Operators of large solar farms lose output to dust, often where water is scarce. They need a dry-brush cleaning robot that spans the whole slope of a module row and travels along it unattended. It must stop by itself at the row's ends, park safely in wind, and be ready again the next day. There is no mains supply along the rows.

A specialist maker will build 200 a year and sell them through dealers. Row heights differ between farms, so a new length must not call for new tooling. Dealers' fitters commission the robot and change worn brushes on site with hand tools, leaving bearings and drive in place.

The maker is a sheet-metal and machining firm. It can pay for moulds only for small pieces used in hundreds a year.

| Need | Target or limit |
|---|---|
| Array, up the slope | 2278 mm upright modules, 20 mm gap, 1134 mm lying modules; frames 30 to 40 mm deep |
| Alignment | neighbours up to 20 mm out of line along the slope; array height ±5 mm |
| Slope | up to 30° |
| Travel | 12 to 20 m/min |
| Supply | 24 V, 117 W mean, 4 h on a charge |
| Electrics | IP65 |
| Mass | 80 kg at most, for four carriers |
| Overhang | 160 mm at most past either edge |
| Free room at the edges | to 70 mm below the glass, and 75 mm in under the frames |
| Left unbrushed | only the outer 15 mm of each module row |
| Brush wear taken up | 12 mm at least |
| Wind when parked | 35 m/s |
| Temperature | air to 45 °C, sunlit parts to 70 °C |
| Emergency stop | within 300 mm of the lower edge |

# The design

## What the slope and the wind ask

The pieces as sized add up to about 68 kg, still to be weighed. I therefore carry the loads at 69 kg. At 30° that is 69 × 9.81 × 0.5 = 340 N down the slope.

Parked, the robot shows the wind about 3.68 × 0.24 m. At 35 m/s, 0.5 × 1.25 × 35² = 766 Pa gives about 680 N along the row, with an assumed drag coefficient of 1.

## Main choices

| Choice | Taken | Set aside, and why |
|---|---|---|
| Holding on the slope | two rollers hanging on the upper edge | tyre grip alone needs a friction of tan 30° = 0.58, too much to expect of dusty glass |
| Keeping both ends in step | one motor, two shafts over the full length | a motor at each end needs a second drive and control to prevent skew |
| Brush | two lengths with a middle bearing | one 3.4 m length sags about 12 mm |
| Travel motor | inboard of the upper plate | outboard, 94 mm to the plate plus a 156 mm motor unit makes 250 mm of overhang |

## Hanging from the upper edge

Each 60 mm roller takes 170 N. Its two 6001 bearings are centred 16 mm above and below the glass. The tyre's middle is 14 mm below it, so the load falls between them.

Idle rollers would be simpler. At 30°, though, a roller is pressed on with 170 N and a wheel with only about 49 N, so I drive the rollers too. A 36:18 bevel pair turns them at twice the wheels' speed, which gives the same rim speed as the 120 mm wheels.

Two stainless hooks reach 46 mm under the upper frame. At the lower edge, a toe reaches 32 mm under, and two sprung rollers stand 5 mm off the frame. These give a further 24.5 mm. At the end of that travel, 46 − 29.5 = 16.5 mm of each hook stays engaged, or 11.5 mm on an array 5 mm shorter. The toes lie 48 mm below the glass, clear of a 40 mm frame.

## Twelve wheels in step

Six wheels a side spread the weight. Three run on or beside the module frames and three further out on the glass. The motor gives 120 rpm. A 20-tooth pinion drives a 96-tooth idler on each side, and each idler a 40-tooth axle gear. Both shafts turn the same way, at up to 60 rpm or 22.6 m/min.

Rated torque at the wheels is 14 N m, or 14 / 0.06 = 233 N. Rolling at an assumed 5% of the 586 N on the wheels and 340 N on the rollers takes 46 N, and the brush's rated drag 4.8 / 0.07 = 69 N, so 115 N is needed.

The shafts are 20 mm stainless tube between solid axles. With 10 N m in each at peak, 3.3 m twists by 10,000 × 3300 / (75,000 × 7383) = 0.06 rad, or 3.6 mm at the rim. If one side took the whole 20 N m peak, its gear teeth would carry 20 / 0.03 = 667 N. The pinion's root stress is then about 667 / (12 × 1.5 × 0.32) = 116 MPa, against a yield of about 300 MPa for normalised C45. Pitting of the tooth flanks is still to be worked out, and may call for hardened teeth.

Steel shafts and aluminium rails differ by 3582 × 6×10⁻⁶ × 50 = 1.1 mm over 50 K. A slotted coupling at each tube's lower end gives 2 mm each way.

## A brush that can wear and come out

The lower brush weighs about 3.6 kg on a 40 × 1.5 mm aluminium tube. Over 2.3 m it sags about 2.5 mm, against 5 mm of bristle engagement. The middle bearing's gap lies over the frames between the module rows.

Brush, hoods, bearing plates and brush motor form one cradle, so the belt's centre distance stays fixed. Four M6 jack screws lower it by 15 mm, 1 mm a turn, and three screws at each end clamp it. The motor gives 200 rpm and 4.9 N m through a 1:1 toothed belt.

Each brush is released by one screw, slides 14 mm outward and comes off its journals. This is done with the robot off the glass.

Plastic brush sleeves grow more than their tube. Two of 1123 mm gain about 14 mm together by 70 °C, so I leave 16 mm between them.

## Stopping and parking

Sensors lose the module 120 mm ahead of the leading wheels. From full speed, 35 mm to rule out a gap between modules, 30 mm of delay and an estimated 24 mm of sliding use 89 mm, but the rubber end stops are met after about 54 mm. The robot therefore creeps over the last module at 60 mm/s, where 35 + 5 + 1 = 41 mm is enough, and the stops back this up.

A motor brake holds 0.5 × 25 × 2 = 25 N m at the wheels, or 417 N at the rims. That is less than the wind's 680 N, and tyres can slide in a gale. Two sprung bolts therefore drop into keepers on the parking stops and hold without current. Each takes 340 N against a rating of 2 kN. The stop plate bends most near its first bolt, 138 mm from the load: 340 × 138 / ((42 − 9) × 8² / 6) = 133 MPa, against a yield of at least 240 MPa for 6061-T6.

## Power and wiring

A 25.6 V, 20 Ah battery lies between the rails. Panels of 65 and 55 W on the decks recharge it through a sealed charger. Long cables run in the rails' slots, and a loop at the brush motor lets the cradle down. Units have keyed plugs for exchange on site.

## Materials and processes

| Family | Material | Process, and what it asks |
|---|---|---|
| Rails | 6063-T6 | sawn profile; length is free |
| End and middle plates, bearing plates | 6061-T6, 8 mm | laser-cut; seats, slots and rebates milled, screw holes drilled |
| End boxes | stainless 304, 1 mm | laser-cut and folded |
| Decks, bands, lid, hoods | 5052-H32, 1 to 2 mm | laser-cut and folded |
| Housings | 6063-T6 | slices of hollow extrusion; both bearing seats bored in line |
| Axles, journals | stainless 303 | turned; steps rise to a collar or a bearing seat |
| Wheel hubs | PA6-GF30 | moulded, 1200 of each kind a year; 1° draft, bore reamed |
| Tyres | EPDM | pressed; the wheel moulds part in the tread's groove |
| Travel gears | C45 | hobbed |
| Plain-bearing rollers, drive plug | acetal | turned |

Motors, bevel gears, belt, bearings, seals, brush sleeves, battery, panels, locks and sensors are bought.

## Building it

The upper plate gets its housings and travel motor first, then the rails. Wheel shafts follow from the top down, with the middle plate between them. The cradle goes in from below as one unit, and the lower plate closes the frame. Gears, belt, hooks and guide follow, then boxes, electrics and decks.

The robot rolls on from the row's end. In mid-row, the lower guide comes off from below with its stem and one M10 screw. The robot can then be pushed up the slope off its hooks and lifted away.

## Check against the brief

| Target | Verdict |
|---|---|
| New lengths, 200 a year | met for rails, tubes and sheet, which are cut to length; other lengths of brush sleeve and panel are still to be cleared with their makers |
| Array fit, ±5 mm | met: 5 + 20 = 25 mm is needed, and the lower guide takes 28 mm before a 40 mm frame meets the roller on its stem, and 29.5 mm with shallower frames |
| 20 mm out of line | missed at the upper edge. Climbing 20 mm needs 170 × tan 70.5° = 480 N, and the rims give 333 N at peak. A 10 mm step needs about 190 N besides the 115 N for running if both rollers share the load and the tyres slip sideways freely, but 380 N if one carries it all, so only smaller steps are to be tested as they are. All others need a ramp clamped to the upper frame: over 300 mm, with the whole load on the climbing roller and the tyres dragged sideways at an assumed friction of 1, it takes (340 + 586) × 20 / 300 = 62 N. Its clamp is still to be worked out: it must hold on frames 30 to 40 mm deep and stay within the 8 mm that the hooks' toes leave under the deepest |
| Slope 30° | hanging load carried: 340 N, even on one roller, against a static rating of 2.36 kN for each 6001; traction to be tested |
| 12 to 20 m/min | met: 22.6 available, to be capped at 20 in the controller |
| 24 V, 117 W, 4 h | 512 / 117 = 4.4 h when new, but 3.5 h once the pack is worn to 80%, so it must grow to 23 Ah; mean draw to be tested |
| Ready next day | to be tested: filling 23 Ah, or 589 Wh, from 120 W of panels needs about 5 h of full sun, or about 6 h at 70 °C, where they give about 18% less. Sites with less sun need larger panels |
| IP65 | bought electrical units rated so; whole installation to be tested |
| 80 kg | about 68 kg, to be weighed |
| Overhang 160 mm | met: 125.5 mm while hanging on the rollers, 155 mm if pushed up to full guide travel, and 160 mm on an array 5 mm shorter. An upper box as deep as the lower one would make that 172 mm, so it is 12 mm shallower, and the pinion's hub lies behind its teeth on a 31 mm motor shaft. The sensors are 46 mm long, as 55 mm would bring their plugs to 168.5 mm. The lower end stands out 115 mm, or 140 mm at a module 20 mm high on a short array |
| Room at the edges | met: 58 mm down, 61.5 mm in at full guide travel |
| Unbrushed 15 mm | missed: 12 mm at the lower edge, but 17 mm on an array 5 mm higher, 32 mm on a module standing 20 mm low, 6 + 20 = 26 mm above the middle gap beside a neighbour 20 mm higher, 4 + 20 = 24 mm below it on a module standing 20 mm high, and an 8 mm strip between the lower sleeves. The lower tufts must reach 12 + 5 + 20 − 15 = 22 mm further out, new or worn, and leave the brush's screw within reach. A fixed strip brush under the middle bearing must sweep the 30 mm without tufts. Tufts beside the 8 mm strip must overlap, even when the sleeves shrink in the cold |
| 12 mm wear | met, 15 mm |
| 35 m/s parked | bolts hold along the row; drag and lift on the hooks to be tested |
| 45 °C, 70 °C | growth allowed for; the battery's warmth under the sunlit deck is to be worked out, as many LiFePO₄ cells may not be charged above 45 to 55 °C; motor drivers to be tested, with rated torque only for short spells when hottest |
| Brush change with hand tools | met, one screw a brush |
| Stop within 300 mm | met, about 205 mm on the right side. That button is out of reach from the left, so a second one, in series, hangs from the left rail at 230 mm for anyone caught on that side |

Two more weak spots stay open. The end boxes keep out only dust and splashes, so their floors have drain holes; whether gears and belt last in them is to be tested, with tighter seals if not. The parked robot also shades a strip of the last modules. Please tell me whether you allow that or want a parking frame beyond the row.

For you as the buyer: the model that follows does not have the ramp, the further-reaching and overlapping tufts, the strip brush or the 23 Ah battery yet. I won't release it until they are in.

design.py (build123d, millimetres) builds the pieces and their assembly, and ends with product, the parts list, where each made piece names the folder of its shop programs. Its other words: bodies: what moves as one, the first standing still; joins: how the copies of a body hold; joints: a tree, each at 0 in the pose drawn; holds_by: the pair that keeps a setting, or hand, or load; stops: copies that meet at the end of a range; couples: gears, screws, belts and cables; rolls: how it runs on the floor; springs: their two ends; cables: drawn only; order: each copy with the way it comes from, and how far; show: about six seconds of the product at work; along: threaded on before the wire is fixed; beside: lies by the product; yearly: how many are made in a year; spec: the ratings, loads, sizes and flows of such a product; drives: what moves each axis. Part 1 of 5:

FILE: design.py
"""Row-spanning dry cleaning robot for solar arrays. It rolls along x; y runs up the slope from the array's lower edge."""
import math
from collections import defaultdict

from build123d import *


# Heights are measured from the modules' glass, which lies this far above the lowest roller.
GLASS = 58

# The array that it is made to: a row of upright modules, a gap, and a row of lying ones, in frames 30 to 40 deep
ARRAY = 2278 + 20 + 1134
ROLLER_AT, ROLLER_D = 56, 60  # the rollers that hang on its upper edge, from the upper plate
ARRAY_EDGE = ROLLER_AT + ROLLER_D / 2

# Stations along the robot
LOWER_Y, MIDDLE_Y, UPPER_Y = -64, 2360, ARRAY + ARRAY_EDGE  # the faces of the three plates that carry the brush
JOINT_Y = 2300  # the gap between the two brushes lies over the frames of the two module rows
HANGER_Y = 1690
GLASS_WHEEL_Y = (427, 1832, 2810)  # near faces of the spoked wheels
MIDDLE_WHEEL_Y = 2308  # far face of the wheel at the joint between the module rows
TIE_Y = (110, 885)
FAR_TIE_Y = (700, 2150)

# Axes
AXLE_X, AXLE_H, AXLE_D = 140, 60, 20
BRUSH_H, BRUSH_D, BRUSH_DROP = 65, 140, 15  # the bristles reach 5 into the glass plane, and 15 more as they wear
MOTOR_H = 180
SLIP = 0.1  # play of pinned hubs and sleeves
TIGHT = 0.01  # a k5 journal over its bearing's bore
GRIP, LIGHT_GRIP = 0.02, 0.01  # an N7 seat under a 6004's outer ring, an M6 seat under a smaller one
BREAK = 0.5  # lead-in chamfer
CLEAR = {3: 3.4, 4: 4.5, 5: 5.5, 6: 6.6, 8: 9, 10: 10.5}  # clearance holes
PITCH = {3: 0.5, 4: 0.7, 5: 0.8, 6: 1, 8: 1.25, 10: 1.5}
WASHER_T = 1  # ISO 7089 M5

# Rails: 40 x 40 profile with 8 mm slots
RAIL, RAIL_X, RAIL_H = 40, 105, 193
RAIL_L = UPPER_Y - LOWER_Y
RAIL_TOP, RAIL_BOTTOM, RAIL_SIDE = RAIL_H + RAIL / 2, RAIL_H - RAIL / 2, RAIL_X + RAIL / 2
SLOT_MOUTH, SLOT_LIP, SLOT_WIDTH, SLOT_DEPTH, SLOT_WEB = 8.2, 2, 21, 13.5, 1.1
RAIL_VOID, RAIL_WALL, RAIL_CORNER, RAIL_CORE, RAIL_THREAD = 6.5, 1.5, 2, 6.8, 20
ANGLE_REACH, ANGLE_LEG, ANGLE_T, ANGLE_W, ANGLE_HOLE, ANGLE_PAIR = 75, 50, 5, 36, 30, 9  # the long leg lies under the rail

# End boxes
PLATE_T, PLATE_RIM = 8, 2
BOX_HALF, BOX_TOP_HALF, BOX_BOTTOM, BOX_KNEE, BOX_TOP, BOX_CORNER = 176, 129, 11, 130, 221, 4
BOX_T, BAND_PLAY, REBATE_LEAD = 1, 0.7, 1
FLOOR_HALF = 156
WEEP_D, WEEP_X, WEEP_AT = 6, 140, 11  # two holes drain each box, this far from its floor's downhill edge
COVER_SKIRT, COVER_PLAY, COVER_NOTCH = 12, 0.7, 0.4
POST_L, UPPER_POST_L = 40, 28  # the upper box is shallower, for the overhang when the robot is pushed up the slope
POSTS = [(side * x, h) for x, h in ((123, 208), (161, 126), (84, 23)) for side in (-1, 1)]
GASKET_T, GASKET_W, GASKET_SQUEEZE = 5, 7, 1.6
BAND_W = PLATE_T - PLATE_RIM + POST_L - GASKET_T + GASKET_SQUEEZE
UPPER_BAND_W = BAND_W - POST_L + UPPER_POST_L

# Middle plate
MIDDLE_HALF, MIDDLE_KNEE, MIDDLE_BOTTOM = 173, 135, 24
ARCH_HALF, ARCH_H, ARCH_CORNER, MIDDLE_PLAY = 80, 172, 16, 0.5

# Sealed bearings 6004, 6001 and 6201 with C3 clearance (bore, outside, width), seals and caps
MAIN_BEARING, ROLLER_BEARING, IDLER_BEARING = (20, 42, 12), (12, 28, 8), (12, 32, 10)
SEAT_D, SEAT_DEPTH, SEAT_LAND = MAIN_BEARING[1], MAIN_BEARING[2] / 2, 36
PRESSED_D = SEAT_D - GRIP
SEAL_D, SEAL_W = 35, 7
CAP_D, CAP_FLANGE, CAP_L, CAP_NOSE, CAP_LAND, CAP_PCD = 64, 12.5, 14, 42, 32, 54
COLLAR_D, JOURNAL_D, SHANK_D = 25, AXLE_D + TIGHT, AXLE_D - 0.04

# Square housings between end plate and end wheel
HOUSING_L, HOUSING_W, HOUSING_BOTTOM, HOUSING_TOP = 88, 62, 15, 97
HOUSING_WALL, HOUSING_FLOOR, HOUSING_ROOF, HOUSING_FILLET = 12, 13, 7, 8
END_PLAY = 0.15  # of an axle's collar between its two bearings
HOUSING_MID = (HOUSING_TOP + HOUSING_BOTTOM) / 2 - AXLE_H
SIDE_SCREWS, SIDE_THREAD, SIDE_T, SIDE_INSET = (68, 66), 9, 1, 1

# Wheels
WHEEL_D, WHEEL_GAP, DRAFT = 120, 3, 1
BOSS_D, HUB_WALL, HUB_RIB, HUB_FLANGE, HUB_FLANGE_T, HUB_BLEND, GLUE = 29, 3.5, 2, 1.5, 2.5, 1.2, 0.05
BLOCK_W, BLOCKS, BLOCK_GAP, BLOCK_DEPTH = 45, 28, 4, 3.5
SPOKED_RIM, SPOKED_FACE, SPOKED_NOSE, SPOKED_BOSS, SPOKED_PIN = 88, 2, 10, 58, 51
SPOKES, SPOKE_SLOT = 10, ((20, 4), (38, 9.5))  # radius and width at the two ends of a slot
RIBBED_W, SIPES, SIPE_GAP, SIPE_DEPTH = 40, 40, 2, 1.5
DISHED_RIM, DISHED_FACE, DISHED_WEB, DISHED_BOSS, DISHED_PIN, DISHED_RIBS = 96, 1, 14, 55, 47, 6
TREAD_GROOVE, GROOVE_DEPTH, TYRE_EDGE = 1.8, 1.2, 2

# Wheel shafts
PIN_D, SMALL_PIN_D = 5, 3
COUPLING_D, COUPLING_L, COUPLING_PIN, BUTT = 30, 54, 14, 1
FLOAT_SLOT = (9, 5.2)  # the axle's pin slides in the coupling at each tube's lower end, as the steel shaft grows less than the rails
END_WHEEL = HOUSING_L + WHEEL_GAP  # from the end plate
END_COUPLING = 183  # from the end plate
MIDDLE_COUPLING_Y = (2216, 2400)
TUBE_WALL = 1.5
GROUND_WALL = TUBE_WALL - (AXLE_D - SHANK_D) / 2
LONG_TUBE_Y = (LOWER_Y + END_COUPLING + BUTT, MIDDLE_COUPLING_Y[0] - BUTT)
SHORT_TUBE_Y = (MIDDLE_COUPLING_Y[1] + BUTT, UPPER_Y - END_COUPLING - BUTT)
BAR_W, BAR_T, BAR_BOTTOM, BAR_TOP, BAR_PAIR = 40, 6, 88, 214, 11
EYE_D, EYE_W, EYE_SHIFT, EYE_LUG, EYE_TOP, EYE_SCREWS = 54, 20, 10, 12, 126, (100, 116)

# Travel gearing
MODULE, BACKLASH, PINION_Z, IDLER_Z, GEAR_Z = 1.5, 0.08, 20, 96, 40
GEAR_OUT, GEAR_W, GEAR_HUB = 17, 12, 32  # the teeth begin this far outside the plate's inner face
PINION_W, PINION_HUB, PINION_HUB_L = 14, 24, 8  # the hub lies between teeth and plate
IDLER_SPOKES, IDLER_SPOKE_W, IDLER_HUB, IDLER_RIM, IDLER_FILLET, IDLER_LAND = 6, 8, 52, 126, 6, 27
IDLER_PIN_D, IDLER_COLLAR, IDLER_SPIGOT, IDLER_THREAD = 12, 18, 7.5, 12
KEEPERS, KEEPER_R, KEEPER_WASHER = 3, 20.5, (4.3, 12, 1)  # screws whose washers keep the bearing in an idler
AXLE_KEY, BEVEL_KEY, MOTOR_KEY = (6, 20, 3.5, 2.8), (6, 14, 3.5, 2.8), (4, 20, 2.5, 1.8)  # DIN 6885: width, length, depth in shaft and in hub
CIRCLIP = {20: (19, 1.2, 4, 2.6), 12: (11.5, 1, 3.3, 1.8), 10: (9.6, 1, 3.3, 1.8)}  # DIN 471: groove, thickness, lug, ring
CLIP_PLAY, CLIP_END = 0.1, 3

# Gearmotors
MOTOR_D, GEARBOX_L, MOTOR_L, MOTOR_PILOT, MOTOR_PILOT_L, MOTOR_PCD, MOTOR_THREAD = 57, 50, 76, 32, 3, 44, 10
MOTOR_SHAFT, MOTOR_SHAFT_L, MOTOR_KEY_AT = 12, 40, 28
TRAVEL_SHAFT_L, TRAVEL_KEY_AT = 31, 19  # the travel motor's shaft ends inside the shallower box
BRAKE_L, MOTOR_SOCKET_AT, MOTOR_SOCKET_OUT = 30, 110, 38.5
# The brake's hand release stands out under the right rail; a quarter turn takes its cam past centre, and the robot can be pushed
RELEASE_DROP, RELEASE_BOSS, RELEASE_BOSS_L, RELEASE_D, RELEASE_L, RELEASE_FINGER, RELEASE_WING = 19, 18, 34, 8, 96, 3, (36, 10, 18)

# Hanging rollers at the upper edge
ROLLER_W, ROLLER_GROOVES = 28, 24
CROWN_Z, BEVEL_Z, BEVEL_FACE, BEVEL_PLAY = 36, 18, 10, 0.15
CROWN_FRONT, CROWN_BACK, CROWN_HUB = 10, 26, 32  # from the cones' apex
BEVEL_FRONT, BEVEL_BACK, BEVEL_HUB, BEVEL_BORE, BEVEL_PIN = 18.5, 40, 22, 10, 34
SLEEVE_SPIGOT, SLEEVE_FLANGE, SLEEVE_FLANGE_T, SLEEVE_D, SLEEVE_LAND, SLEEVE_SCREW = 34, 58, 5, 36, 24, 23.5
ROLLER_SPREAD, SLEEVE_LIP, SPACER_D = 20, 2, 16  # the bearings' outer faces lie ROLLER_SPREAD above and below the glass
BELL_D, BELL_BORE, BELL_FLOOR, BELL_FLANGE, BELL_BOSS, BELL_END, BELL_PIN = 50, 39, 24, 54, 22, 42, 36
DRAIN_D, DRAIN_PCD = 4, 34

# Wind hooks at the upper edge
HOOK_X, HOOK_W, HOOK_T, HOOK_BEND, HOOK_TOP, HOOK_SCREWS = 90, 30, 8, 12, 62, (36, 52)
HOOK_DEPTH, HOOK_LAP = 48, 46  # a toe lies 13 below a 35 frame, and reaches this far under it; 16 stay hooked when the lower guide has given all it can
HOOK_TOE = ARRAY_EDGE + HOOK_LAP
RAMP_L, RAMP_ANGLE, RAMP_LAND = 48, 30, 2

# Guide at the lower edge: a bar under both housings, with two sprung rollers and a toe that holds this end down
# It comes off from below with the stem and one screw; the robot can then be pushed up the slope, off its hooks, and lifted away.
GUIDE_BAR, GUIDE_BAR_AT, GUIDE_RELIEF = (300, 35, 12), 1, (200, 2)  # GUIDE_BAR_AT is measured from the lower plate; the relief lets the cradle down
GUIDE_H = HOUSING_BOTTOM - GUIDE_BAR[2]
GUIDE_T, GUIDE_BEND, GUIDE_W, GUIDE_PAIR = 5, 7, 50, 14
GUIDE_SCREW, GUIDE_TONGUE, GUIDE_TOE = 14, 29, 96  # from the lower plate
GUIDE_ROLLER_D, GUIDE_ROLLER_L, GUIDE_ROLLER_RECESS, GUIDE_SLEEVE_D, GUIDE_SLEEVE_L = 60, 22, 20, 10, 18.5
GUIDE_PLAY = 5  # of the rollers at rest; they give 24.5 more, for the array's tolerance and for steps between modules
ARM_X, ARM_L, ARM_W, ARM_PIN, ARM_PIN_L, ARM_PLAY = 42, 54, 24, 19.5, 28, 0.2
ARM_POCKET, ARM_POCKET_DEPTH = 14, 5  # an arm's pin swings in this pocket of the bar, and stops on its wall
PIVOT_SCREW = (10, 30, (16, 7, 5), (8, 13), (6.25, 2.8))  # ISO 7379: shoulder, its length, head with socket, thread, neck
BUSH_D, BUSH_GRIP, BUSH_PLAY, BUSH_FLANGE, BUSH_FLANGE_T = 14, 0.04, 0.1, 21, 2
BUSH_L = PIVOT_SCREW[1] - 2 * ARM_PLAY
SPRING_WIRE, SPRING_D, SPRING_PITCH, SPRING_TURNS, SPRING_LEG, SPRING_FREE = 3, 19, 3.4, 5, 18, 35  # 27 N at a roller at rest, 51 N pushed home

# Retaining roller at the lower edge, on the left side only; its stem stands under the guide's bar
STEM_AT, STEM_D, STEM_L, STEM_THREAD, STEM_HOLE, STEM_HOLE_AT = 24, 15, 38, 10, 4, 8
STEM_PIN, STEM_PIN_L, STEM_THREAD_L, STEM_RELIEF, STEM_RELIEF_W = 10, 18, 26, 7.7, 3
STEM_ROLLER_D, STEM_ROLLER_PLAY, STEM_ROLLER_RECESS = 24, 0.2, 18
STEM_ROLLER_L = GLASS + GUIDE_H - STEM_L - STEM_ROLLER_PLAY

# Row-end sensors, 120 ahead of the wheels: one on each side looks at the upper frame, and a third looks down on the lower right wheel's track
SENSOR_X, SENSOR_H, SENSOR_GAP, SENSOR_D, SENSOR_L = AXLE_X + 120, -15, 50, 18, 46
BRACKET_T, BRACKET_W, BRACKET_PAIR = 3, 30, 7.5
TRACK_Y, TRACK_GAP = LOWER_Y + END_WHEEL + RIBBED_W / 2, 89
OUTRIGGER_H, OUTRIGGER_TOP, OUTRIGGER_BEND = 125, 201, 4

# Parking locks: over each right housing a sprung bolt drops into a keeper of the parking place, and a solenoid lifts it
LOCK, LOCK_H, LOCK_SCREWS, LOCK_THREAD = (36, 36, 52), 112, (22, 30), 8
BOLT_D, BOLT_OUT, BOLT_IN, BOLT_ROD, BOLT_PLAY, BOLT_STROKE, BOLT_BEVEL = 14, 12, 18, 6, 0.2, 10, (12, 10)
LOCK_PLATE_T, LOCK_PLATE_TOP, LOCK_MOUTH = 5, 161, (66, 11)
LOCK_X = AXLE_X + (HOUSING_W - LOCK[0]) / 2

# End stops: four are bolted to the row's two end members, in line with the housings, and the two at the parking place carry the keepers
STOP_W, STOP_TOP, STOP_FOOT, STOP_L, STOP_BOLTS = 40, 98, 40, 115, (60, 100)  # the site's two M8 bolts, from the housing's middle
BUMPER_D, BUMPER_L, BUMPER_H, BUMPER_STUD = 30, 30, 25, 8  # a housing meets it with the leading wheel 66 short of the end
CATCH_T, CATCH_W, CATCH_BEND, CATCH_BOTTOM, CATCH_TOP, CATCH_NOSE, CATCH_PLAY, CATCH_WINDOW = 3, 46, 4, 72, 106, 12, 1, (34, 20)
CATCH_SCREWS = [(-10, 87), (10, 87)]
CATCH_EDGE = BUMPER_L + LOCK_PLATE_T + (LOCK[0] + BOLT_D) / 2 + CATCH_PLAY  # from the stop to the edge that holds the bolt

# Brush cradle
HOOD_T, HOOD_HALF, HOOD_BOTTOM, HOOD_TOP, HOOD_BEND = 1.2, 77, 30, 146, 3
EAR_X, EAR_W, EAR_PAIR, EAR_H, EAR_TOP = 49, 30, 9, 166, 173  # the ears stand on the hood, where a driver reaches them
LOWER_HOOD_L, UPPER_HOOD_L = JOINT_Y - LOWER_Y - 2 * PLATE_T, UPPER_Y - JOINT_Y - PLATE_T
SLIDER_HALF, SLIDER_BOTTOM, SLIDER_TOP, SLIDER_CHAMFER, SLIDER_CORNER = 74, 30, 145, 17, 6
SLIDER_NOTCH, SLIDER_HORN_TOP, SLIDER_WINDOW, SLIDER_WINDOW_AT = 32, 212, (28, 58), (49, 99)
END_CLAMPS = [(-46, 52), (46, 52), (0, 118)]
JOURNAL_SLOT, SHAFT_SLOT, ACCESS_SLOT = 24, 14, 11

# Jack screws: the cradle hangs on their heads, which a spanner reaches between hood and rail; a turn is 1 mm
JACK_D, JACK_L, JACK_AT, WAVE_T = 6, 50, (MIDDLE_Y - JOINT_Y + PLATE_T) / 2, 0.5  # JACK_AT is measured from a plate
LUG_UP, LUG_OUT, LUG_T = 20, 40, 4
LUG_H, LUG_HOLE = EAR_TOP - LUG_UP, JACK_AT - PLATE_T - HOOD_T
JACK_BLOCK, JACK_BLOCK_H, JACK_BLOCK_THREAD = (EAR_W, 12, 44), 182, 11

# Brush
CORE_D, CORE_WALL, CORE_PIN = 40, 1.5, 14
PLUG_L, PLUG_FLANGE, PLUG_GAP = 28, 2, 2
# A brush comes out whole: with its one screw undone it slides outward off the middle journal's pin, then drops off the end journal's tongue or is drawn off the drive journal
BRUSH_SLIDE, PILOT_L, DOG_PIN, DOG_SLOT = 14, 12, 5, (5.3, 9)
TONGUE_T, TONGUE_LAP, FORK_HEAD_HOLE = 12, 16, 10
FORK_DEPTH = TONGUE_LAP + BRUSH_SLIDE
FORK_L = FORK_DEPTH + PLUG_FLANGE
CORE_END = PLATE_T + CAP_L + PLUG_GAP + PLUG_FLANGE  # from a slider's back
OUTER_END = CORE_END - PLUG_FLANGE + BRUSH_SLIDE + FORK_L
# The drive journal runs in two bearings, which take the belt's pull. The lower brush rides on it by a short land and a loose cross screw, which pass torque but no bending.
BARREL_L, DRIVE_COLLAR, DRIVE_LAND, DRIVE_PLAY, DRIVE_RELIEF, DRIVE_SCREW_AT = 25, 15, 11, 0.3, 22, -8.5
DRIVE_SCREW = (6, CORE_D, (10, 4.5, 3), (5, 9.5), (3.9, 2))  # as PIVOT_SCREW
DRIVE_END = PLATE_T + BARREL_L + CAP_L + BRUSH_SLIDE + DRIVE_COLLAR
LOWER_CORE_Y, UPPER_CORE_Y = (LOWER_Y + DRIVE_END, JOINT_Y - CORE_END), (JOINT_Y + PLUG_GAP + PLUG_FLANGE, UPPER_Y - OUTER_END)
TUFT_CORE_D, BRISTLE_ROWS, BRISTLE_ROOT, BRISTLE_TIP, BRISTLE_TWIST = 50, 10, 4, 14, 180
SLEEVE_GROWTH = 16  # room for the plastic sleeves in heat and frost
TUFT_LEAN = 4  # the lower sleeves' last tufts lean over the gap between them; the rows are drawn that much longer
LOWER_SLEEVE_L, UPPER_SLEEVE_L = (LOWER_CORE_Y[1] - LOWER_CORE_Y[0] - SLEEVE_GROWTH) / 2, UPPER_CORE_Y[1] - UPPER_CORE_Y[0]
PULLEY_Z, PULLEY_OUT, BELT_PITCH, BELT_W = 24, 10, 5, 15  # HTD 5M
BELT_SLACK, BELT_TAKE_UP = 2, 1  # the motor slides down to take the belt, and up to tension it
PULLEY_OD, PULLEY_FLANGE, PULLEY_FLANGE_T, PULLEY_HUB, PULLEY_HUB_L, PULLEY_L = 37.05, 42, 1.5, 27, 8, 28

# Decks, bands, lid and charging panels
DECK_T, DECK_PLAY, DECK_FLANGE, DECK_JOINT = 1, 0.3, 12, 0.5
STRIP_T, LID_T = 2, 1.5  # no panel stiffens the bands and the lid
LID_LIFT, LID_FLANGE, LID_LIP, LID_TONGUE = 10, 27, 9, 40  # the lid stands on spacers and runs on over the upper box
LOWER_DECK_Y, UPPER_DECK_Y = (-18, 1590), (HANGER_Y - BAR_W / 2, 3024)
END_BAND_Y = (LOWER_Y + DECK_JOINT, LOWER_DECK_Y[0] - DECK_JOINT)
MIDDLE_BAND_Y = (LOWER_DECK_Y[1] + DECK_JOINT, UPPER_DECK_Y[0] - DECK_JOINT)
LID_Y = (UPPER_DECK_Y[1] + DECK_JOINT + 2 * LID_T, UPPER_Y - DECK_JOINT)
LOWER_DECK_SCREWS, UPPER_DECK_SCREWS, LID_SCREWS = (9, 762, 787, 1563), (1735, 2335, 2360, 2997), (3066, 3418)
PANEL_W, PANEL_T = 248, 2.5
JUNCTION, JUNCTION_X, JUNCTION_Y, SOCKET_D, SOCKET_L = (30, 40, 14), 20, (1480, 1780), 10, 10
TIE_W, TIE_T, TIE_SLOT = 4.8, 1, 7
AERIAL_Y, AERIAL_L, AERIAL_STUD, AERIAL_STUD_L = 3465, 42, 12, 6

# Trays, battery, control box and switches
TRAY_T, TRAY_L, TRAY_HALF, TRAY_BOTTOM, TRAY_FLANGE, TRAY_SCREW = 1.5, 350, 85, 151, 120, 140
TRAY_FLOOR, TRAY_NUTS, CLINCH_HOLE = TRAY_BOTTOM + TRAY_T, (66, 161), 5.4
BATTERY_Y, BATTERY, BATTERY_ROOM, BATTERY_TRAY_L, BATTERY_NUTS = 2645, (160, 340, 46), 3.5, 400, (66, 188)
PAD, PAD_T, PAD_SQUEEZE = (24, 300), 3, 1
BUFFER, BUFFER_T, BUFFER_H = (24, 12), 5, 9  # foam that centres the pack between the tray's walls and the straps' legs
SHIELD, SHIELD_T, SHIELD_SQUEEZE = (154, 334), 10, 3  # foam that keeps the deck's heat off the pack, and takes up its tolerance under the straps
BATTERY_H = TRAY_FLOOR + PAD_T - PAD_SQUEEZE
STRAP_T, STRAP_W, STRAP_END = 1, 24, 198
CASE_Y, CASE, CASE_LID, CASE_WALL, CASE_POST, CASE_BOSS = 3170, (150, 290, 45), 10, 3, 7, 9
GLAND_D, GLAND_BORE, GLAND_L, GLAND_H = 12, 7.4, 21, 172
GLAND_SEAL_D, GLAND_SEAL_T, GLAND_LIFT = 15, 1.2, 1  # the sealing washer is squeezed to GLAND_LIFT
GLANDS = {-1: {"lower end": -52, "brush": -26, "battery": 0, "station": 26, "charger": 52},
          1: {"left sensor": -52, "upper lock": 0, "right sensor": 26, "travel": 52}}  # across the lower and the upper wall
# Keyed plugs at the units: the ring's thread, how far it screws on, the length to the cable or the elbow, and the elbow's arm
POWER_PLUG, MOTOR_PLUG, SENSOR_PLUG, COAX_PLUG = (17, 8, 45), (17, 8, 21.5, 34), (12, 8, 20, 28), (6.35, 5, 16)
SOCKET_OUT, COAX_X, COAX_TAIL, COAX_PITCH = 11, -26, 11, 0.7
BOARD_T = 1.6
CONTROLLER, CONTROLLER_HOLES, AERIAL_PLUG, LOWER_END_PLUG = (138, 80), (110, 70), (-34, 6), (-64, -14)
CONTROLLER_PLUGS = {"brush command": (-42, -1), "brush power": (-20, -1), "battery": (6, -1), "switch": (19, -1), "charger": (32, -1), "stop": (44.5, -1),
                    "left sensor": (-44, 1), "upper lock": (-30, 1), "travel power": (-12, 1), "travel command": (10, 1), "right sensor": (28, 1), "brake": (45, 1)}  # x, and on which edge
DRIVER_PLUGS = {"power": (-12, -1), "command": (10, -1), "phases": (-6, 1), "hall": (13, 1)}
PLUG_INSET, PLUG_H, TERMINAL_PITCH = 1, 4.5, 5.08
DRIVER, DRIVER_HOLES, DRIVER_AT = (86, 60), (78, 52), ((-27, -84), (14, 84))
CHARGER, CHARGER_Y = (40, 110, 24), 1980  # in the open air under the right rail, which takes its 6 W and warms by about 9 K
CHARGER_BASE, CHARGER_BASE_T, CHARGER_SCREW, CHARGER_SOCKET = 144, 3, 64, 25
STATION_Y, STATION_H, STATION, STATION_SCREW = 230, 137, (110, 68, 50), 40  # under the right rail, in reach from the array's lower edge
SWITCH_PLATE_T, SWITCH_PLATE_TOP = 3, 201  # the left one stands outside its rail, and ends under the deck's flange

UP, DOWN = (Align.CENTER, Align.CENTER, Align.MIN), (Align.CENTER, Align.CENTER, Align.MAX)
SIDES = {-1: "left", 1: "right"}


def idler_centre():
    """Where an idler meshes with both the pinion and an axle gear."""
    near, far = MODULE * (PINION_Z + IDLER_Z) / 2, MODULE * (IDLER_Z + GEAR_Z) / 2
    span = math.hypot(AXLE_X, MOTOR_H - AXLE_H)
    angle = math.atan2(AXLE_H - MOTOR_H, AXLE_X) + math.acos((near**2 + span**2 - far**2) / (2 * near * span))
    return near * math.cos(angle), MOTOR_H + near * math.sin(angle)


IDLER_X, IDLER_H = idler_centre()


# ---------------------------------------------------------------- sketches that several pieces share


def bolt_circle(pcd, x=0, y=0):
    return [(x + i * pcd / 8**0.5, y + j * pcd / 8**0.5) for i, j in ((1, 1), (-1, 1), (-1, -1), (1, -1))]


def corners(width, length, x=0, y=0):
    return [(x + i * width / 2, y + j * length / 2) for i, j in ((1, 1), (-1, 1), (-1, -1), (1, -1))]


def beside(path, gap, closed=False):
    """The path moved sideways, to its left."""
    path, out = [Vector(p) for p in path], []
    for i, p in enumerate(path):
        ways = [(b - a).normalized() for a, b in ((path[i - 1], p), (p, path[(i + 1) % len(path)]))]
        if not closed and i in (0, len(path) - 1):
            ways = [ways[i == 0]] * 2
        left = [Vector(-w.Y, w.X) for w in ways]
        out.append(p + (left[0] + left[1]) * (gap / (1 + left[0].dot(left[1]))))
    return out


def folded(path, thickness, radius):
    """Section of a bent sheet: the path is one face, and the metal lies to its left."""
    face, back = [Vector(p) for p in path], beside(path, thickness)
    with BuildSketch() as section:
        Polygon(*face, *back[::-1], align=None)
        for i in range(1, len(face) - 1):
            left_turn = (face[i] - face[i - 1]).cross(face[i + 1] - face[i]).Z > 0
            for corner, outside in ((face[i], left_turn), (back[i], not left_turn)):
                fillet(section.vertices().sort_by_distance(corner)[0], radius + thickness * outside)
    return section.sketch


def turned(outside, bore=None, edge=BREAK):
    """Half section of a turned piece. Outside and bore are lists of z, diameter, z, diameter, ... z.
    Free corners are chamfered, and the step up to a bearing's seat is a short cone."""
    def chain(steps):
        return [Vector(steps[i] / 2, steps[k]) for i in range(1, len(steps), 2) for k in (i - 1, i + 1)]
    loop = chain(outside) + chain(bore or [outside[0], 0, outside[-1]])[::-1]
    points = []
    for before, p, after in zip(loop[-1:] + loop, loop, loop[1:] + loop):
        for near, far in ((before, after), (after, before)):
            if 0 < near.X - p.X < 0.1:
                p += (far - p).normalized()
        free = p.X > 0 and (p - before).cross(after - p).Z > 0 and min((p - before).length, (after - p).length) > 1.9 * edge
        points += [p + (q - p).normalized() * edge for q in (before, after)] if free else [p]
    with BuildSketch() as section:
        Polygon(*points, align=None)
    return Plane.XZ * section.sketch


def half_section(*points):
    """A third number rounds that corner."""
    with BuildSketch() as section:
        Polygon(*[p[:2] for p in points], align=None)
        for r, z, radius in (p for p in points if len(p) > 2):
            fillet(section.vertices().sort_by_distance((r, z))[0], radius)
    return Plane.XZ * section.sketch


def box_corners(grow=0):
    outline = [(BOX_HALF, BOX_BOTTOM), (BOX_HALF, BOX_KNEE), (BOX_TOP_HALF, BOX_TOP)]
    return beside(outline + [(-x, h) for x, h in outline[::-1]], -grow, closed=True)


def box_outline(grow=0):
    with BuildSketch() as outline:
        Polygon(*box_corners(grow), align=None)
        fillet(outline.vertices(), max(BOX_CORNER + grow, 2))
    return outline.sketch


def half_tooth(teeth, radius, play):
    """Half the angle that an involute tooth takes at that radius."""
    pitch = MODULE * teeth / 2
    roll = lambda r: math.tan(a := math.acos(min(pitch * math.cos(math.radians(20)) / r, 1))) - a
    return (math.pi * MODULE / 2 - play) / (2 * pitch) + roll(pitch) - roll(radius)


def gear_outline(teeth):
    pitch = MODULE * teeth / 2
    root, tip = pitch - 1.25 * MODULE, pitch + MODULE
    foot = max(root, pitch * math.cos(math.radians(20)))
    spot = lambda k, r, way: Vector(r, 0).rotate(Axis.Z, math.degrees(2 * math.pi * k / teeth + way * half_tooth(teeth, r, BACKLASH)))
    edges = []
    for k in range(teeth):
        for way in (-1, 1):
            edges.append(Edge.make_three_point_arc(*(spot(k, r, way) for r in (foot, pitch, tip))))
            if foot > root:
                edges.append(Edge.make_line(spot(k, root, way), spot(k, foot, way)))
        edges += [Edge.make_line(spot(k, tip, -1), spot(k, tip, 1)), Edge.make_line(spot(k, root, 1), spot(k + 1, root, -1))]
    return Face(Wire(edges))


def cross_holes(d, *heights):
    with BuildPart() as holes:
        with Locations(*[Location((0, 0, z), (0, 90, 0)) for z in heights]):
            Cylinder(d / 2, 3 * AXLE_D)
    return holes.part


def blind_thread(d, depth):
    """A tapped hole that runs down from z = 0, with the tap drill's run-out under it."""
    with BuildPart() as hole:
        Cylinder(d / 2, depth, align=DOWN)
        Cylinder((d - PITCH[d]) / 2, depth + 3 * PITCH[d], align=DOWN)
    return hole.part


def keyseat(key, shaft, at):
    with BuildPart() as seat:
        with BuildSketch(Plane((shaft / 2 - key[2], 0, at), (0, 0, 1), (1, 0, 0))):
            SlotOverall(key[1], key[0])
        extrude(amount=key[0])
    return seat.part


def keyed_bore(key, shaft):
    with BuildSketch() as bore:
        Circle(shaft / 2)
        Rectangle(shaft / 2 + key[3], key[0], align=(Align.MIN, Align.CENTER))
    return bore.sketch


def clip_groove(d, at, way=1):
    """The ring of metal that a circlip's groove takes out, from the face that the clip holds."""
    with BuildPart() as groove:
        with BuildSketch(Plane.XY.offset(at)):
            Circle(d)
            Circle(CIRCLIP[d][0] / 2, mode=Mode.SUBTRACT)
        extrude(amount=way * (CIRCLIP[d][1] + CLIP_PLAY))
    return groove.part


def seat(d=SEAT_D, depth=SEAT_DEPTH, land=SEAT_LAND, through=PLATE_T):
    """A bearing's recess from z = 0 upward, with its lead-in and the hole behind it."""
    with BuildPart() as recess:
        revolve(half_section((0, 0), (d / 2 + BREAK, 0), (d / 2, BREAK), (d / 2, depth), (land / 2, depth), (land / 2, through), (0, through)), Axis.Z)
    return recess.part


def drop_slots(width, spots, down=BRUSH_DROP, up=0):
    """Upright slots, such as those that let the cradle down."""
    with BuildSketch() as slots:
        with Locations(*[(x, h + (up - down) / 2) for x, h in spots]):
            SlotCenterToCenter(down + up, width, rotation=90)
    return slots.sketch


AXLES = [(side * AXLE_X, AXLE_H) for side in SIDES]
CAP_SCREWS = [p for axle in AXLES for p in bolt_circle(CAP_PCD, *axle)]
ANGLE_SCREWS = [(side * RAIL_X + k * ANGLE_PAIR, RAIL_BOTTOM - ANGLE_HOLE) for side in SIDES for k in (-1, 1)]
RAIL_SCREWS = [(side * RAIL_X, RAIL_H) for side in SIDES]
IDLERS = [(side * IDLER_X, IDLER_H) for side in SIDES]
HOOK_HOLES = [(side * HOOK_X, h) for side in SIDES for h in HOOK_SCREWS]
BRUSH_SCREWS = bolt_circle(CAP_PCD, 0, BRUSH_H)
MOTOR_SCREWS = bolt_circle(MOTOR_PCD, 0, MOTOR_H)
EAR_SCREWS = [(side * EAR_X + k * EAR_PAIR, EAR_H) for side in SIDES for k in (-1, 1)]
JACK_SCREWS = [(x, JACK_BLOCK_H) for x, _ in EAR_SCREWS]  # the middle plate carries two jacks
LOWER_JACK_SCREWS, UPPER_JACK_SCREWS = JACK_SCREWS[:2], JACK_SCREWS[2:]  # an end plate has one, on the left, where no lock is in the spanner's way
KEEPER_SCREWS = [tuple(Vector(0, -KEEPER_R).rotate(Axis.Z, 360 * k / KEEPERS))[:2] for k in range(KEEPERS)]


# ---------------------------------------------------------------- frame


def make_rail():
    lip, floor = RAIL / 2 - SLOT_LIP, RAIL / 2 - SLOT_DEPTH
    slot = [(RAIL / 2, SLOT_MOUTH / 2), (lip, SLOT_MOUTH / 2), (lip, SLOT_WIDTH / 2), (SLOT_WIDTH / 2 + SLOT_WEB, SLOT_WIDTH / 2), (floor, floor - SLOT_WEB)]
    with BuildPart() as rail:
        with BuildSketch():
            RectangleRounded(RAIL, RAIL, RAIL_CORNER)
            with PolarLocations(0, 4):
                Polygon(*slot, *[(x, -y) for x, y in slot[::-1]], align=None, mode=Mode.SUBTRACT)
            with Locations(*corners(*[RAIL - 2 * RAIL_WALL - RAIL_VOID] * 2)):
                RectangleRounded(RAIL_VOID, RAIL_VOID, 1, mode=Mode.SUBTRACT)
            Circle(RAIL_CORE / 2, mode=Mode.SUBTRACT)
        extrude(amount=RAIL_L)
        with Locations((0, 0, 0), (0, 0, RAIL_L)):
            Cylinder(4, 2 * RAIL_THREAD, mode=Mode.SUBTRACT)  # M8
    return rail.part


def make_rail_angle():
    with BuildPart() as angle:
        with BuildSketch(Plane.YZ):
            Rectangle(ANGLE_LEG, ANGLE_T, align=Align.MIN)
            Rectangle(ANGLE_T, ANGLE_REACH, align=Align.MIN)
        extrude(amount=ANGLE_W / 2, both=True)
        with Locations(*[(k * ANGLE_PAIR, ANGLE_HOLE) for k in (-1, 1)]):
            Hole(CLEAR[5] / 2)
        with Locations(Location((0, 0, ANGLE_HOLE), (90, 0, 0))):
            Hole(CLEAR[6] / 2)
    return angle.part


def end_plate(jack_screws):
    """What both end plates have; z = 0 is the inner face."""
    with BuildPart() as plate:
        extrude(box_outline(), PLATE_RIM)
        extrude(box_outline(-BOX_T - BAND_PLAY), PLATE_T)  # rebate for the band
        chamfer(plate.edges().group_by(Axis.Z)[-1], REBATE_LEAD)
        with Locations(*AXLES):
            add(seat(), mode=Mode.SUBTRACT)
        for d, spots in ((CLEAR[5], CAP_SCREWS + jack_screws), (CLEAR[8], RAIL_SCREWS), (5, ANGLE_SCREWS), (4, POSTS)):
            with Locations(*spots):
                Hole(d / 2)
        extrude(drop_slots(CLEAR[5], END_CLAMPS), PLATE_T, mode=Mode.SUBTRACT)
        extrude(drop_slots(JOURNAL_SLOT, [(0, BRUSH_H)]), PLATE_T, mode=Mode.SUBTRACT)
    return plate.part


def make_lower_plate():
    with BuildPart() as plate:
        add(end_plate(LOWER_JACK_SCREWS))
        extrude(drop_slots(SHAFT_SLOT, [(0, MOTOR_H)], BRUSH_DROP + BELT_SLACK, BELT_TAKE_UP), PLATE_T, mode=Mode.SUBTRACT)
        spread = MOTOR_SCREWS[0][1] - MOTOR_SCREWS[-1][1]  # the brush motor's screws stand in these slots, at any brush height
        extrude(drop_slots(ACCESS_SLOT, MOTOR_SCREWS[:2], spread + BRUSH_DROP + BELT_SLACK, BELT_TAKE_UP), PLATE_T, mode=Mode.SUBTRACT)
    return plate.part


def make_upper_plate():
    with BuildPart() as plate:
        add(end_plate(UPPER_JACK_SCREWS))
        with Locations((0, MOTOR_H)):
            add(seat(MOTOR_PILOT, PLATE_T / 2, MOTOR_PILOT), mode=Mode.SUBTRACT)
        for d, spots in ((CLEAR[5], MOTOR_SCREWS + HOOK_HOLES), (IDLER_PIN_D, IDLERS)):
            with Locations(*spots):
                Hole(d / 2)
    return plate.part


def make_middle_plate():
    inner = RAIL_X - RAIL / 2 - MIDDLE_PLAY
    half = [(ARCH_HALF, ARCH_H), (ARCH_HALF, MIDDLE_BOTTOM), (MIDDLE_HALF, MIDDLE_BOTTOM), (MIDDLE_HALF, MIDDLE_KNEE),
            (RAIL_SIDE, RAIL_BOTTOM), (inner, RAIL_BOTTOM), (inner, RAIL_TOP - 1)]
    with BuildPart() as plate:
        with BuildSketch() as outline:
            Polygon(*half, *[(-x, h) for x, h in half[::-1]], align=None)
            fillet(outline.vertices().filter_by_position(Axis.Y, 0, MIDDLE_KNEE + 1), SLIDER_CORNER)
            fillet(outline.vertices().filter_by_position(Axis.Y, ARCH_H - 0.1, ARCH_H + 0.1), ARCH_CORNER)
        extrude(amount=PLATE_T)
        with Locations(*AXLES):
            add(seat(PRESSED_D), mode=Mode.SUBTRACT)
        with Locations(*CAP_SCREWS, *ANGLE_SCREWS):
            Hole(2.5)  # M5
        with Locations(*JACK_SCREWS):
            Hole(CLEAR[5] / 2)
    return plate.part


def box_band(width):
    with BuildPart() as band:
        extrude(folded([(FLOOR_HALF, BOX_BOTTOM), *box_corners(), (-FLOOR_HALF, BOX_BOTTOM)], BOX_T, BOX_CORNER - BOX_T), width)
    return band.part


def make_box_band():
    return box_band(BAND_W)


def make_upper_box_band():
    return box_band(UPPER_BAND_W)


def box_floor(width):
    with BuildPart() as floor:
        Box(2 * FLOOR_HALF, width, BOX_T, align=UP)
        with Locations(*[(side * WEEP_X, WEEP_AT - width / 2) for side in SIDES]):
            Hole(WEEP_D / 2)
    return floor.part


def make_box_floor():
    return box_floor(BAND_W)


def make_upper_box_floor():
    return box_floor(UPPER_BAND_W)


def make_end_cover():
    """z = 0 is the inside of the face; the skirt laps over the band."""
    face = box_corners(COVER_PLAY - BOX_T)
    skirt = folded([(2 * BOX_T, BOX_T - COVER_SKIRT), (2 * BOX_T, BOX_T), (-BOX_T, BOX_T)], BOX_T, BOX_T)
    with BuildPart() as cover:
        with BuildSketch():
            Polygon(*face, align=None)
        extrude(amount=BOX_T)
        for a, b in zip(face, face[1:] + face):
            way = (b - a).normalized()
            extrude(Plane(b - way * COVER_NOTCH, (way.Y, -way.X, 0), -way) * skirt, (b - a).length - 2 * COVER_NOTCH, dir=-way)
        with Locations(*POSTS):
            Hole(CLEAR[4] / 2)
    return cover.part


def make_cover_gasket():
    with BuildPart() as gasket:
        extrude(box_outline(COVER_PLAY), GASKET_T)  # out to the cover's skirt
        extrude(box_outline(-GASKET_W), GASKET_T, mode=Mode.SUBTRACT)
    return gasket.part


def channel(span, screws, thickness, flange=DECK_FLANGE):
    """A length of the white top, which lies on both rails; y = 0 is its lower end, z = 0 its underside."""
    half = RAIL_SIDE + DECK_PLAY + thickness
    section = folded([(half, thickness - flange), (half, thickness), (-half, thickness), (-half, thickness - flange)], thickness, thickness)
    with BuildPart() as top:
        extrude(Plane.XZ * section, span[1] - span[0], dir=(0, 1, 0))
        with Locations(*[(side * RAIL_X, y - span[0]) for side in SIDES for y in screws]):
            Hole(CLEAR[5] / 2)
    return top.part


def deck(span, screws, junction, ties):
    with BuildPart() as top:
        add(channel(span, screws, DECK_T))
        with BuildSketch():
            with Locations((JUNCTION_X, junction - span[0])):
                RectangleRounded(JUNCTION[0] + 4, JUNCTION[1] + 2 * SOCKET_L + 4, 3)  # the panel's junction box hangs through
            with Locations(*[(side * RAIL_X, y - span[0]) for side, y in ties]):
                Rectangle(RAIL + 10, TIE_SLOT)
        extrude(amount=DECK_FLANGE, both=True, mode=Mode.SUBTRACT)
    return top.part


def make_lower_deck():
    return deck(LOWER_DECK_Y, LOWER_DECK_SCREWS, JUNCTION_Y[0], [(-1, y) for y in TIE_Y] + [(1, FAR_TIE_Y[0])])


def make_upper_deck():
    with BuildPart() as top:
        add(deck(UPPER_DECK_Y, UPPER_DECK_SCREWS, JUNCTION_Y[1], [(1, FAR_TIE_Y[1])]))
        with Locations(*[(side * RAIL_SIDE, 0) for side in SIDES]):
            Box(4, 2 * BAR_W + 2, 3 * DECK_FLANGE, mode=Mode.SUBTRACT)  # room for the hanger bars
    return top.part


def make_end_band():
    return channel(END_BAND_Y, [sum(END_BAND_Y) / 2], STRIP_T)


def make_middle_band():
    return channel(MIDDLE_BAND_Y, [sum(MIDDLE_BAND_Y) / 2], STRIP_T)


def make_lid():
    lip = folded([(LID_T, LID_T), (-2 * LID_T, LID_T), (-2 * LID_T, LID_T - LID_LIP)], LID_T, LID_T)
    with BuildPart() as lid:
        add(channel(LID_Y, LID_SCREWS, LID_T, LID_FLANGE))
        extrude(Plane.YZ * lip, RAIL_SIDE - 2, both=True)
        with BuildSketch():
            with Locations((0, LID_Y[1] - LID_Y[0])):
                RectangleRounded(2 * RAIL_SIDE - 4, 2 * LID_TONGUE, 4)
        extrude(amount=LID_T)
        with Locations((0, AERIAL_Y - LID_Y[0])):
            Hole(AERIAL_STUD / 2 + 0.25)
    return lid.part


# ---------------------------------------------------------------- wheel lines


def housing():
    """A slice of hollow extrusion; z runs along the axle, from the end plate."""
    height = HOUSING_TOP - HOUSING_BOTTOM
    with BuildPart() as body:
        with BuildSketch(Plane.YZ):
            with Locations((HOUSING_MID, HOUSING_L / 2)):
                RectangleRounded(height, HOUSING_L, 1)
            with Locations((HOUSING_MID + (HOUSING_FLOOR - HOUSING_ROOF) / 2, HOUSING_L / 2)):
                RectangleRounded(height - HOUSING_FLOOR - HOUSING_ROOF, HOUSING_L - 2 * HOUSING_WALL, HOUSING_FILLET, mode=Mode.SUBTRACT)
        extrude(amount=HOUSING_W / 2, both=True)
        with Locations(Location(), Location((0, 0, HOUSING_L), (180, 0, 0))):
            add(seat(PRESSED_D, SEAT_DEPTH, PRESSED_D, HOUSING_L / 2), mode=Mode.SUBTRACT)
        with Locations(*bolt_circle(CAP_PCD)):
            Hole(2.5)  # M5, through both walls
        with Locations(*[Location((side * HOUSING_W / 2, y, z), (0, side * 90, 0)) for side in SIDES for z, y in corners(*SIDE_SCREWS, HOUSING_L / 2, HOUSING_MID)]):
            add(blind_thread(4, SIDE_THREAD), mode=Mode.SUBTRACT)
    return body.part


def make_axle_housing():
    with BuildPart() as body:
        add(housing())
        with Locations(Location((0, HOUSING_BOTTOM - AXLE_H, STEM_AT), (90, 0, 0))):
            Hole(STEM_THREAD / 2, 2 * HOUSING_FLOOR)
    return body.part


def make_bevel_housing():
    with BuildPart() as body:
        add(housing())
        with Locations(Location((0, HOUSING_BOTTOM - AXLE_H, ROLLER_AT), (-90, 0, 0))):
            add(seat(SLEEVE_SPIGOT, HOUSING_FLOOR, SLEEVE_SPIGOT, 2 * HOUSING_FLOOR), mode=Mode.SUBTRACT)
            with Locations(*[(side * SLEEVE_SCREW, 0) for side in SIDES]):
                Hole(2.5, 2 * HOUSING_FLOOR)  # M5
    return body.part


def make_side_cover():
    with BuildPart() as cover:
        with BuildSketch():
            RectangleRounded(HOUSING_L - 2 * SIDE_INSET, HOUSING_TOP - HOUSING_BOTTOM - 2 * SIDE_INSET, 2)
            with Locations(*corners(*SIDE_SCREWS)):
                Circle(CLEAR[4] / 2, mode=Mode.SUBTRACT)
        extrude(amount=SIDE_T)
    return cover.part


def make_bearing_cap():
    with BuildPart() as cap:
        revolve(turned([0, CAP_D, CAP_FLANGE, CAP_NOSE, CAP_L], [0, SEAT_D, SEAT_DEPTH, CAP_LAND, CAP_L - SEAL_W, SEAL_D, CAP_L], 0.6), Axis.Z)
        with Locations(*bolt_circle(CAP_PCD)):
            Hole(CLEAR[5] / 2)
    return cap.part


END_SEAT = HOUSING_L + CAP_L + 2  # bearing and seal run up to here
END_AXLE_PINS = (END_WHEEL + DISHED_PIN, END_COUPLING - COUPLING_PIN)
AXLE_KEY_AT, BEVEL_KEY_AT = SEAT_DEPTH + 2 + AXLE_KEY[1] / 2, ROLLER_AT + (CROWN_FRONT + CROWN_BACK) / 2


def make_lower_axle():
    with BuildPart() as axle:
        revolve(turned([-SEAT_DEPTH - 1, JOURNAL_D, SEAT_DEPTH, COLLAR_D, HOUSING_L - SEAT_DEPTH - END_PLAY, JOURNAL_D, END_SEAT, SHANK_D, END_COUPLING - BUTT]), Axis.Z)
        add(cross_holes(PIN_D, *END_AXLE_PINS), mode=Mode.SUBTRACT)
    return axle.part


def make_upper_axle():
    with BuildPart() as axle:
        revolve(turned([-GEAR_OUT - GEAR_W - CLIP_END - 1, JOURNAL_D, SEAT_DEPTH + END_PLAY, COLLAR_D, ROLLER_AT + CROWN_FRONT, JOURNAL_D,
                        END_SEAT, SHANK_D, END_COUPLING - BUTT]), Axis.Z)
        add(clip_groove(AXLE_D, -GEAR_OUT - GEAR_W, -1), mode=Mode.SUBTRACT)
        add(keyseat(AXLE_KEY, AXLE_D, -AXLE_KEY_AT), mode=Mode.SUBTRACT)
        add(keyseat(BEVEL_KEY, AXLE_D, BEVEL_KEY_AT), mode=Mode.SUBTRACT)
        add(cross_holes(PIN_D, *END_AXLE_PINS), mode=Mode.SUBTRACT)
    return axle.part


MIDDLE_AXLE_Y = (MIDDLE_COUPLING_Y[0] + BUTT, MIDDLE_COUPLING_Y[1] - BUTT)
MIDDLE_SEAT = [MIDDLE_Y + y - MIDDLE_AXLE_Y[0] for y in (-CAP_L - 2, PLATE_T)]


def pin_spots(span, *between):
    """Cross holes of a length of shaft, from its lower end: one for the coupling at each end, and those of its wheels."""
    return [COUPLING_PIN - BUTT, *[y - span[0] for y in between], span[1] - span[0] - COUPLING_PIN + BUTT]

MIDDLE_AXLE_PINS = pin_spots(MIDDLE_AXLE_Y, MIDDLE_WHEEL_Y - DISHED_PIN)
LONG_TUBE_PINS = pin_spots(LONG_TUBE_Y, *[y + SPOKED_PIN for y in GLASS_WHEEL_Y[:2]])
SHORT_TUBE_PINS = pin_spots(SHORT_TUBE_Y, GLASS_WHEEL_Y[2] + SPOKED_PIN)


def make_middle_axle():
    with BuildPart() as axle:
        revolve(turned([0, SHANK_D, MIDDLE_SEAT[0], JOURNAL_D, MIDDLE_SEAT[1], SHANK_D, MIDDLE_AXLE_Y[1] - MIDDLE_AXLE_Y[0]]), Axis.Z)
        add(cross_holes(PIN_D, *MIDDLE_AXLE_PINS), mode=Mode.SUBTRACT)
    return axle.part


def pinned_tube(d, wall, span, pins):
    with BuildPart() as tube:
        with BuildSketch():
            Circle(d / 2)
            Circle(d / 2 - wall, mode=Mode.SUBTRACT)
        extrude(amount=span[1] - span[0])
        add(cross_holes(PIN_D, *pins), mode=Mode.SUBTRACT)
    return tube.part


def cross_slot(length, width, z):
    with BuildPart() as slot:
        with BuildSketch(Plane((0, 0, z), (0, 0, 1), (1, 0, 0))):
            SlotOverall(length, width)
        extrude(amount=1.5 * AXLE_D, both=True)
    return slot.part


def make_long_tube():
    return pinned_tube(SHANK_D, GROUND_WALL, LONG_TUBE_Y, LONG_TUBE_PINS)


def make_short_tube():
    return pinned_tube(SHANK_D, GROUND_WALL, SHORT_TUBE_Y, SHORT_TUBE_PINS)


def make_coupling():
    with BuildPart() as sleeve:
        revolve(turned([-COUPLING_L / 2, COUPLING_D, COUPLING_L / 2], [-COUPLING_L / 2, AXLE_D + SLIP, COUPLING_L / 2], 1), Axis.Z)
        add(cross_holes(PIN_D, -COUPLING_PIN, COUPLING_PIN), mode=Mode.SUBTRACT)
    return sleeve.part


def make_sliding_coupling():
    with BuildPart() as sleeve:
        add(make_coupling())
        add(cross_slot(*FLOAT_SLOT, COUPLING_PIN), mode=Mode.SUBTRACT)
    return sleeve.part


def make_hanger_bar():
    """y is the height above the glass."""
    with BuildPart() as bar:
        with Locations((0, (BAR_BOTTOM + BAR_TOP) / 2)):
            Box(BAR_W, BAR_TOP - BAR_BOTTOM, BAR_T)
        with Locations(*[(k * BAR_PAIR, RAIL_H) for k in (-1, 1)]):
            Hole(CLEAR[6] / 2)
        with Locations(*[(-EYE_SHIFT, h) for h in EYE_SCREWS]):
            Hole(CLEAR[5] / 2)
    return bar.part


EYE_FACE = RAIL_SIDE + BAR_T - AXLE_X  # where the lug lies on the bar


def make_bearing_eye():
    with BuildPart() as eye:
        with BuildSketch() as outline:
            Circle(EYE_D / 2)
            with Locations((EYE_FACE, 0)):
                Rectangle(EYE_LUG, EYE_TOP - AXLE_H, align=Align.MIN)
            fillet(outline.vertices().filter_by_position(Axis.Y, 1, EYE_D / 2), 5.5)
        extrude(amount=EYE_W)
        add(seat(PRESSED_D, EYE_W / 2 + SEAT_DEPTH, SEAT_LAND, EYE_W), mode=Mode.SUBTRACT)
        with Locations(*[Location((EYE_FACE, h - AXLE_H, EYE_W / 2), (0, 90, 0)) for h in EYE_SCREWS]):
            Hole(2.5)  # M5
    return eye.part


def lean(depth):
    return depth * math.tan(math.radians(DRAFT))


def hub_back(d, face, end, back, boss):
    """Corners of a hub's section: its flange, the drafted seat for the tyre, the web's back and the boss."""
    r, step = d / 2, face + HUB_FLANGE_T
    return [(r + HUB_FLANGE, face), (r + HUB_FLANGE - lean(HUB_FLANGE_T), step), (r, step), (r - lean(end - step), end), (r - HUB_WALL, end),
            (r - HUB_WALL - lean(end - back), back, HUB_BLEND), (BOSS_D / 2, back, HUB_BLEND), (BOSS_D / 2 - lean(boss - back), boss), (0, boss)]


def tyre_section(d, face, width):
    r, step, tread = d / 2 + GLUE, face + HUB_FLANGE_T, WHEEL_D / 2
    return half_section((r + HUB_FLANGE + 0.3, 0), (tread - TYRE_EDGE, 0), (tread, TYRE_EDGE), (tread, (width - TREAD_GROOVE) / 2),
                        (tread - GROOVE_DEPTH, width / 2 - TREAD_GROOVE / 4), (tread - GROOVE_DEPTH, width / 2 + TREAD_GROOVE / 4), (tread, (width + TREAD_GROOVE) / 2),
                        (tread, width - TYRE_EDGE), (tread - TYRE_EDGE, width), (r - lean(width - step), width), (r, step), (r + HUB_FLANGE + 0.2, step))


def hub_ribs(count, rim, foot, top):
    with BuildPart() as ribs:
        with BuildSketch(Plane.XY.offset(foot)):
            with PolarLocations((BOSS_D / 2 + rim / 2 - HUB_WALL - 1) / 2, count):
                Rectangle(rim / 2 - HUB_WALL - BOSS_D / 2 + 3, HUB_RIB)
        extrude(amount=top - foot, taper=DRAFT)
    return ribs.part


def spoked_hub_moulding():
    r, back = BOSS_D / 2, SPOKED_FACE + HUB_WALL
    (inner, narrow), (outer, wide) = SPOKE_SLOT
    with BuildPart() as hub:
        revolve(half_section((0, -SPOKED_NOSE), (r - 2, -SPOKED_NOSE), (r - 1.5, SPOKED_FACE + 1, HUB_BLEND), (r + 2, SPOKED_FACE + 1), (r + 3, SPOKED_FACE),
                             *hub_back(SPOKED_RIM, SPOKED_FACE, BLOCK_W - SPOKED_FACE, back, SPOKED_BOSS)), Axis.Z)
        add(hub_ribs(SPOKES, SPOKED_RIM, back, BLOCK_W / 2))
        with BuildSketch(Plane.XY.offset(back)) as slots:
            with PolarLocations(0, SPOKES, 180 / SPOKES):
                Polygon((inner, -narrow / 2), (outer, -wide / 2), (outer, wide / 2), (inner, narrow / 2), align=None)
            fillet(slots.vertices(), 1.5)
        extrude(amount=-HUB_WALL, taper=2 * DRAFT, mode=Mode.SUBTRACT)
    return hub.part


def make_spoked_hub():
    with BuildPart() as hub:
        add(spoked_hub_moulding())
        Hole((AXLE_D + SLIP) / 2)
        add(cross_holes(PIN_D, SPOKED_PIN), mode=Mode.SUBTRACT)
    return hub.part


def make_block_tyre():
    with BuildPart() as tyre:
        revolve(tyre_section(SPOKED_RIM, SPOKED_FACE, BLOCK_W), Axis.Z)
        for row in (0, 1):  # two staggered rows of blocks
            with BuildSketch(Plane.XY.offset(row * BLOCK_W / 2)):
                with PolarLocations(WHEEL_D / 2, BLOCKS, (row + 0.5) * 180 / BLOCKS):
                    Rectangle(2 * BLOCK_DEPTH, BLOCK_GAP)
            extrude(amount=BLOCK_W / 2, mode=Mode.SUBTRACT)
    return tyre.part


def dished_hub_moulding():
    inside, back = DISHED_RIM / 2 - HUB_WALL, DISHED_WEB + HUB_WALL
    with BuildPart() as hub:
        revolve(half_section((0, DISHED_WEB), (inside - lean(DISHED_WEB), DISHED_WEB, HUB_BLEND), (inside, DISHED_FACE),
                             *hub_back(DISHED_RIM, DISHED_FACE, RIBBED_W - DISHED_FACE, back, DISHED_BOSS)), Axis.Z)
        add(hub_ribs(DISHED_RIBS, DISHED_RIM, back, RIBBED_W - 6))
    return hub.part


def make_dished_hub():
    with BuildPart() as hub:
        add(dished_hub_moulding())
        Hole((AXLE_D + SLIP) / 2)
        add(cross_holes(PIN_D, DISHED_PIN), mode=Mode.SUBTRACT)
    return hub.part


def make_ribbed_tyre():
    with BuildPart() as tyre:
        revolve(tyre_section(DISHED_RIM, DISHED_FACE, RIBBED_W), Axis.Z)
        with BuildSketch(Plane.XY.offset(RIBBED_W / 2)):
            with PolarLocations(WHEEL_D / 2, SIPES, 180 / SIPES):
                Rectangle(2 * SIPE_DEPTH, SIPE_GAP)
        extrude(amount=RIBBED_W / 2, mode=Mode.SUBTRACT)
    return tyre.part


# ---------------------------------------------------------------- travel gearing and edge rollers


def make_pinion():
    with BuildPart() as pinion:
        extrude(gear_outline(PINION_Z), PINION_W, dir=(0, 0, 1))
        revolve(turned([-PINION_HUB_L, PINION_HUB, 1]), Axis.Z)
        extrude(keyed_bore(MOTOR_KEY, MOTOR_SHAFT), PINION_W, both=True, mode=Mode.SUBTRACT)
        with Locations(Location((PINION_HUB / 2, 0, -PINION_HUB_L / 2), (0, 90, 0))):
            Hole(2, PINION_HUB / 2)  # M4 set screw over the key
    return pinion.part


def idler_windows():
    with BuildSketch() as windows:
        Circle(IDLER_RIM / 2)
        Circle(IDLER_HUB / 2, mode=Mode.SUBTRACT)
        with PolarLocations(IDLER_RIM / 2, IDLER_SPOKES):
            Rectangle(IDLER_RIM, IDLER_SPOKE_W, mode=Mode.SUBTRACT)
        fillet(windows.vertices(), IDLER_FILLET)
    return windows.sketch.rotate(Axis.Z, 90)  # a spoke stands behind each tapped hole


def make_idler():
    with BuildPart() as idler:
        extrude(gear_outline(IDLER_Z), GEAR_W, dir=(0, 0, 1))
        add(seat(IDLER_BEARING[1] - LIGHT_GRIP, IDLER_BEARING[2], IDLER_LAND, GEAR_W), mode=Mode.SUBTRACT)
        extrude(idler_windows(), GEAR_W, mode=Mode.SUBTRACT)
        with Locations(*KEEPER_SCREWS):
            Hole(2)  # M4
    return idler.part


def make_axle_gear():
    with BuildPart() as gear:
        extrude(gear_outline(GEAR_Z), GEAR_W, dir=(0, 0, 1))
        revolve(turned([SEAT_DEPTH - GEAR_OUT, GEAR_HUB, 1]), Axis.Z)
        extrude(keyed_bore(AXLE_KEY, AXLE_D), GEAR_OUT, both=True, mode=Mode.SUBTRACT)
    return gear.part


IDLER_CLIP = GEAR_OUT - PLATE_T + IDLER_BEARING[2]
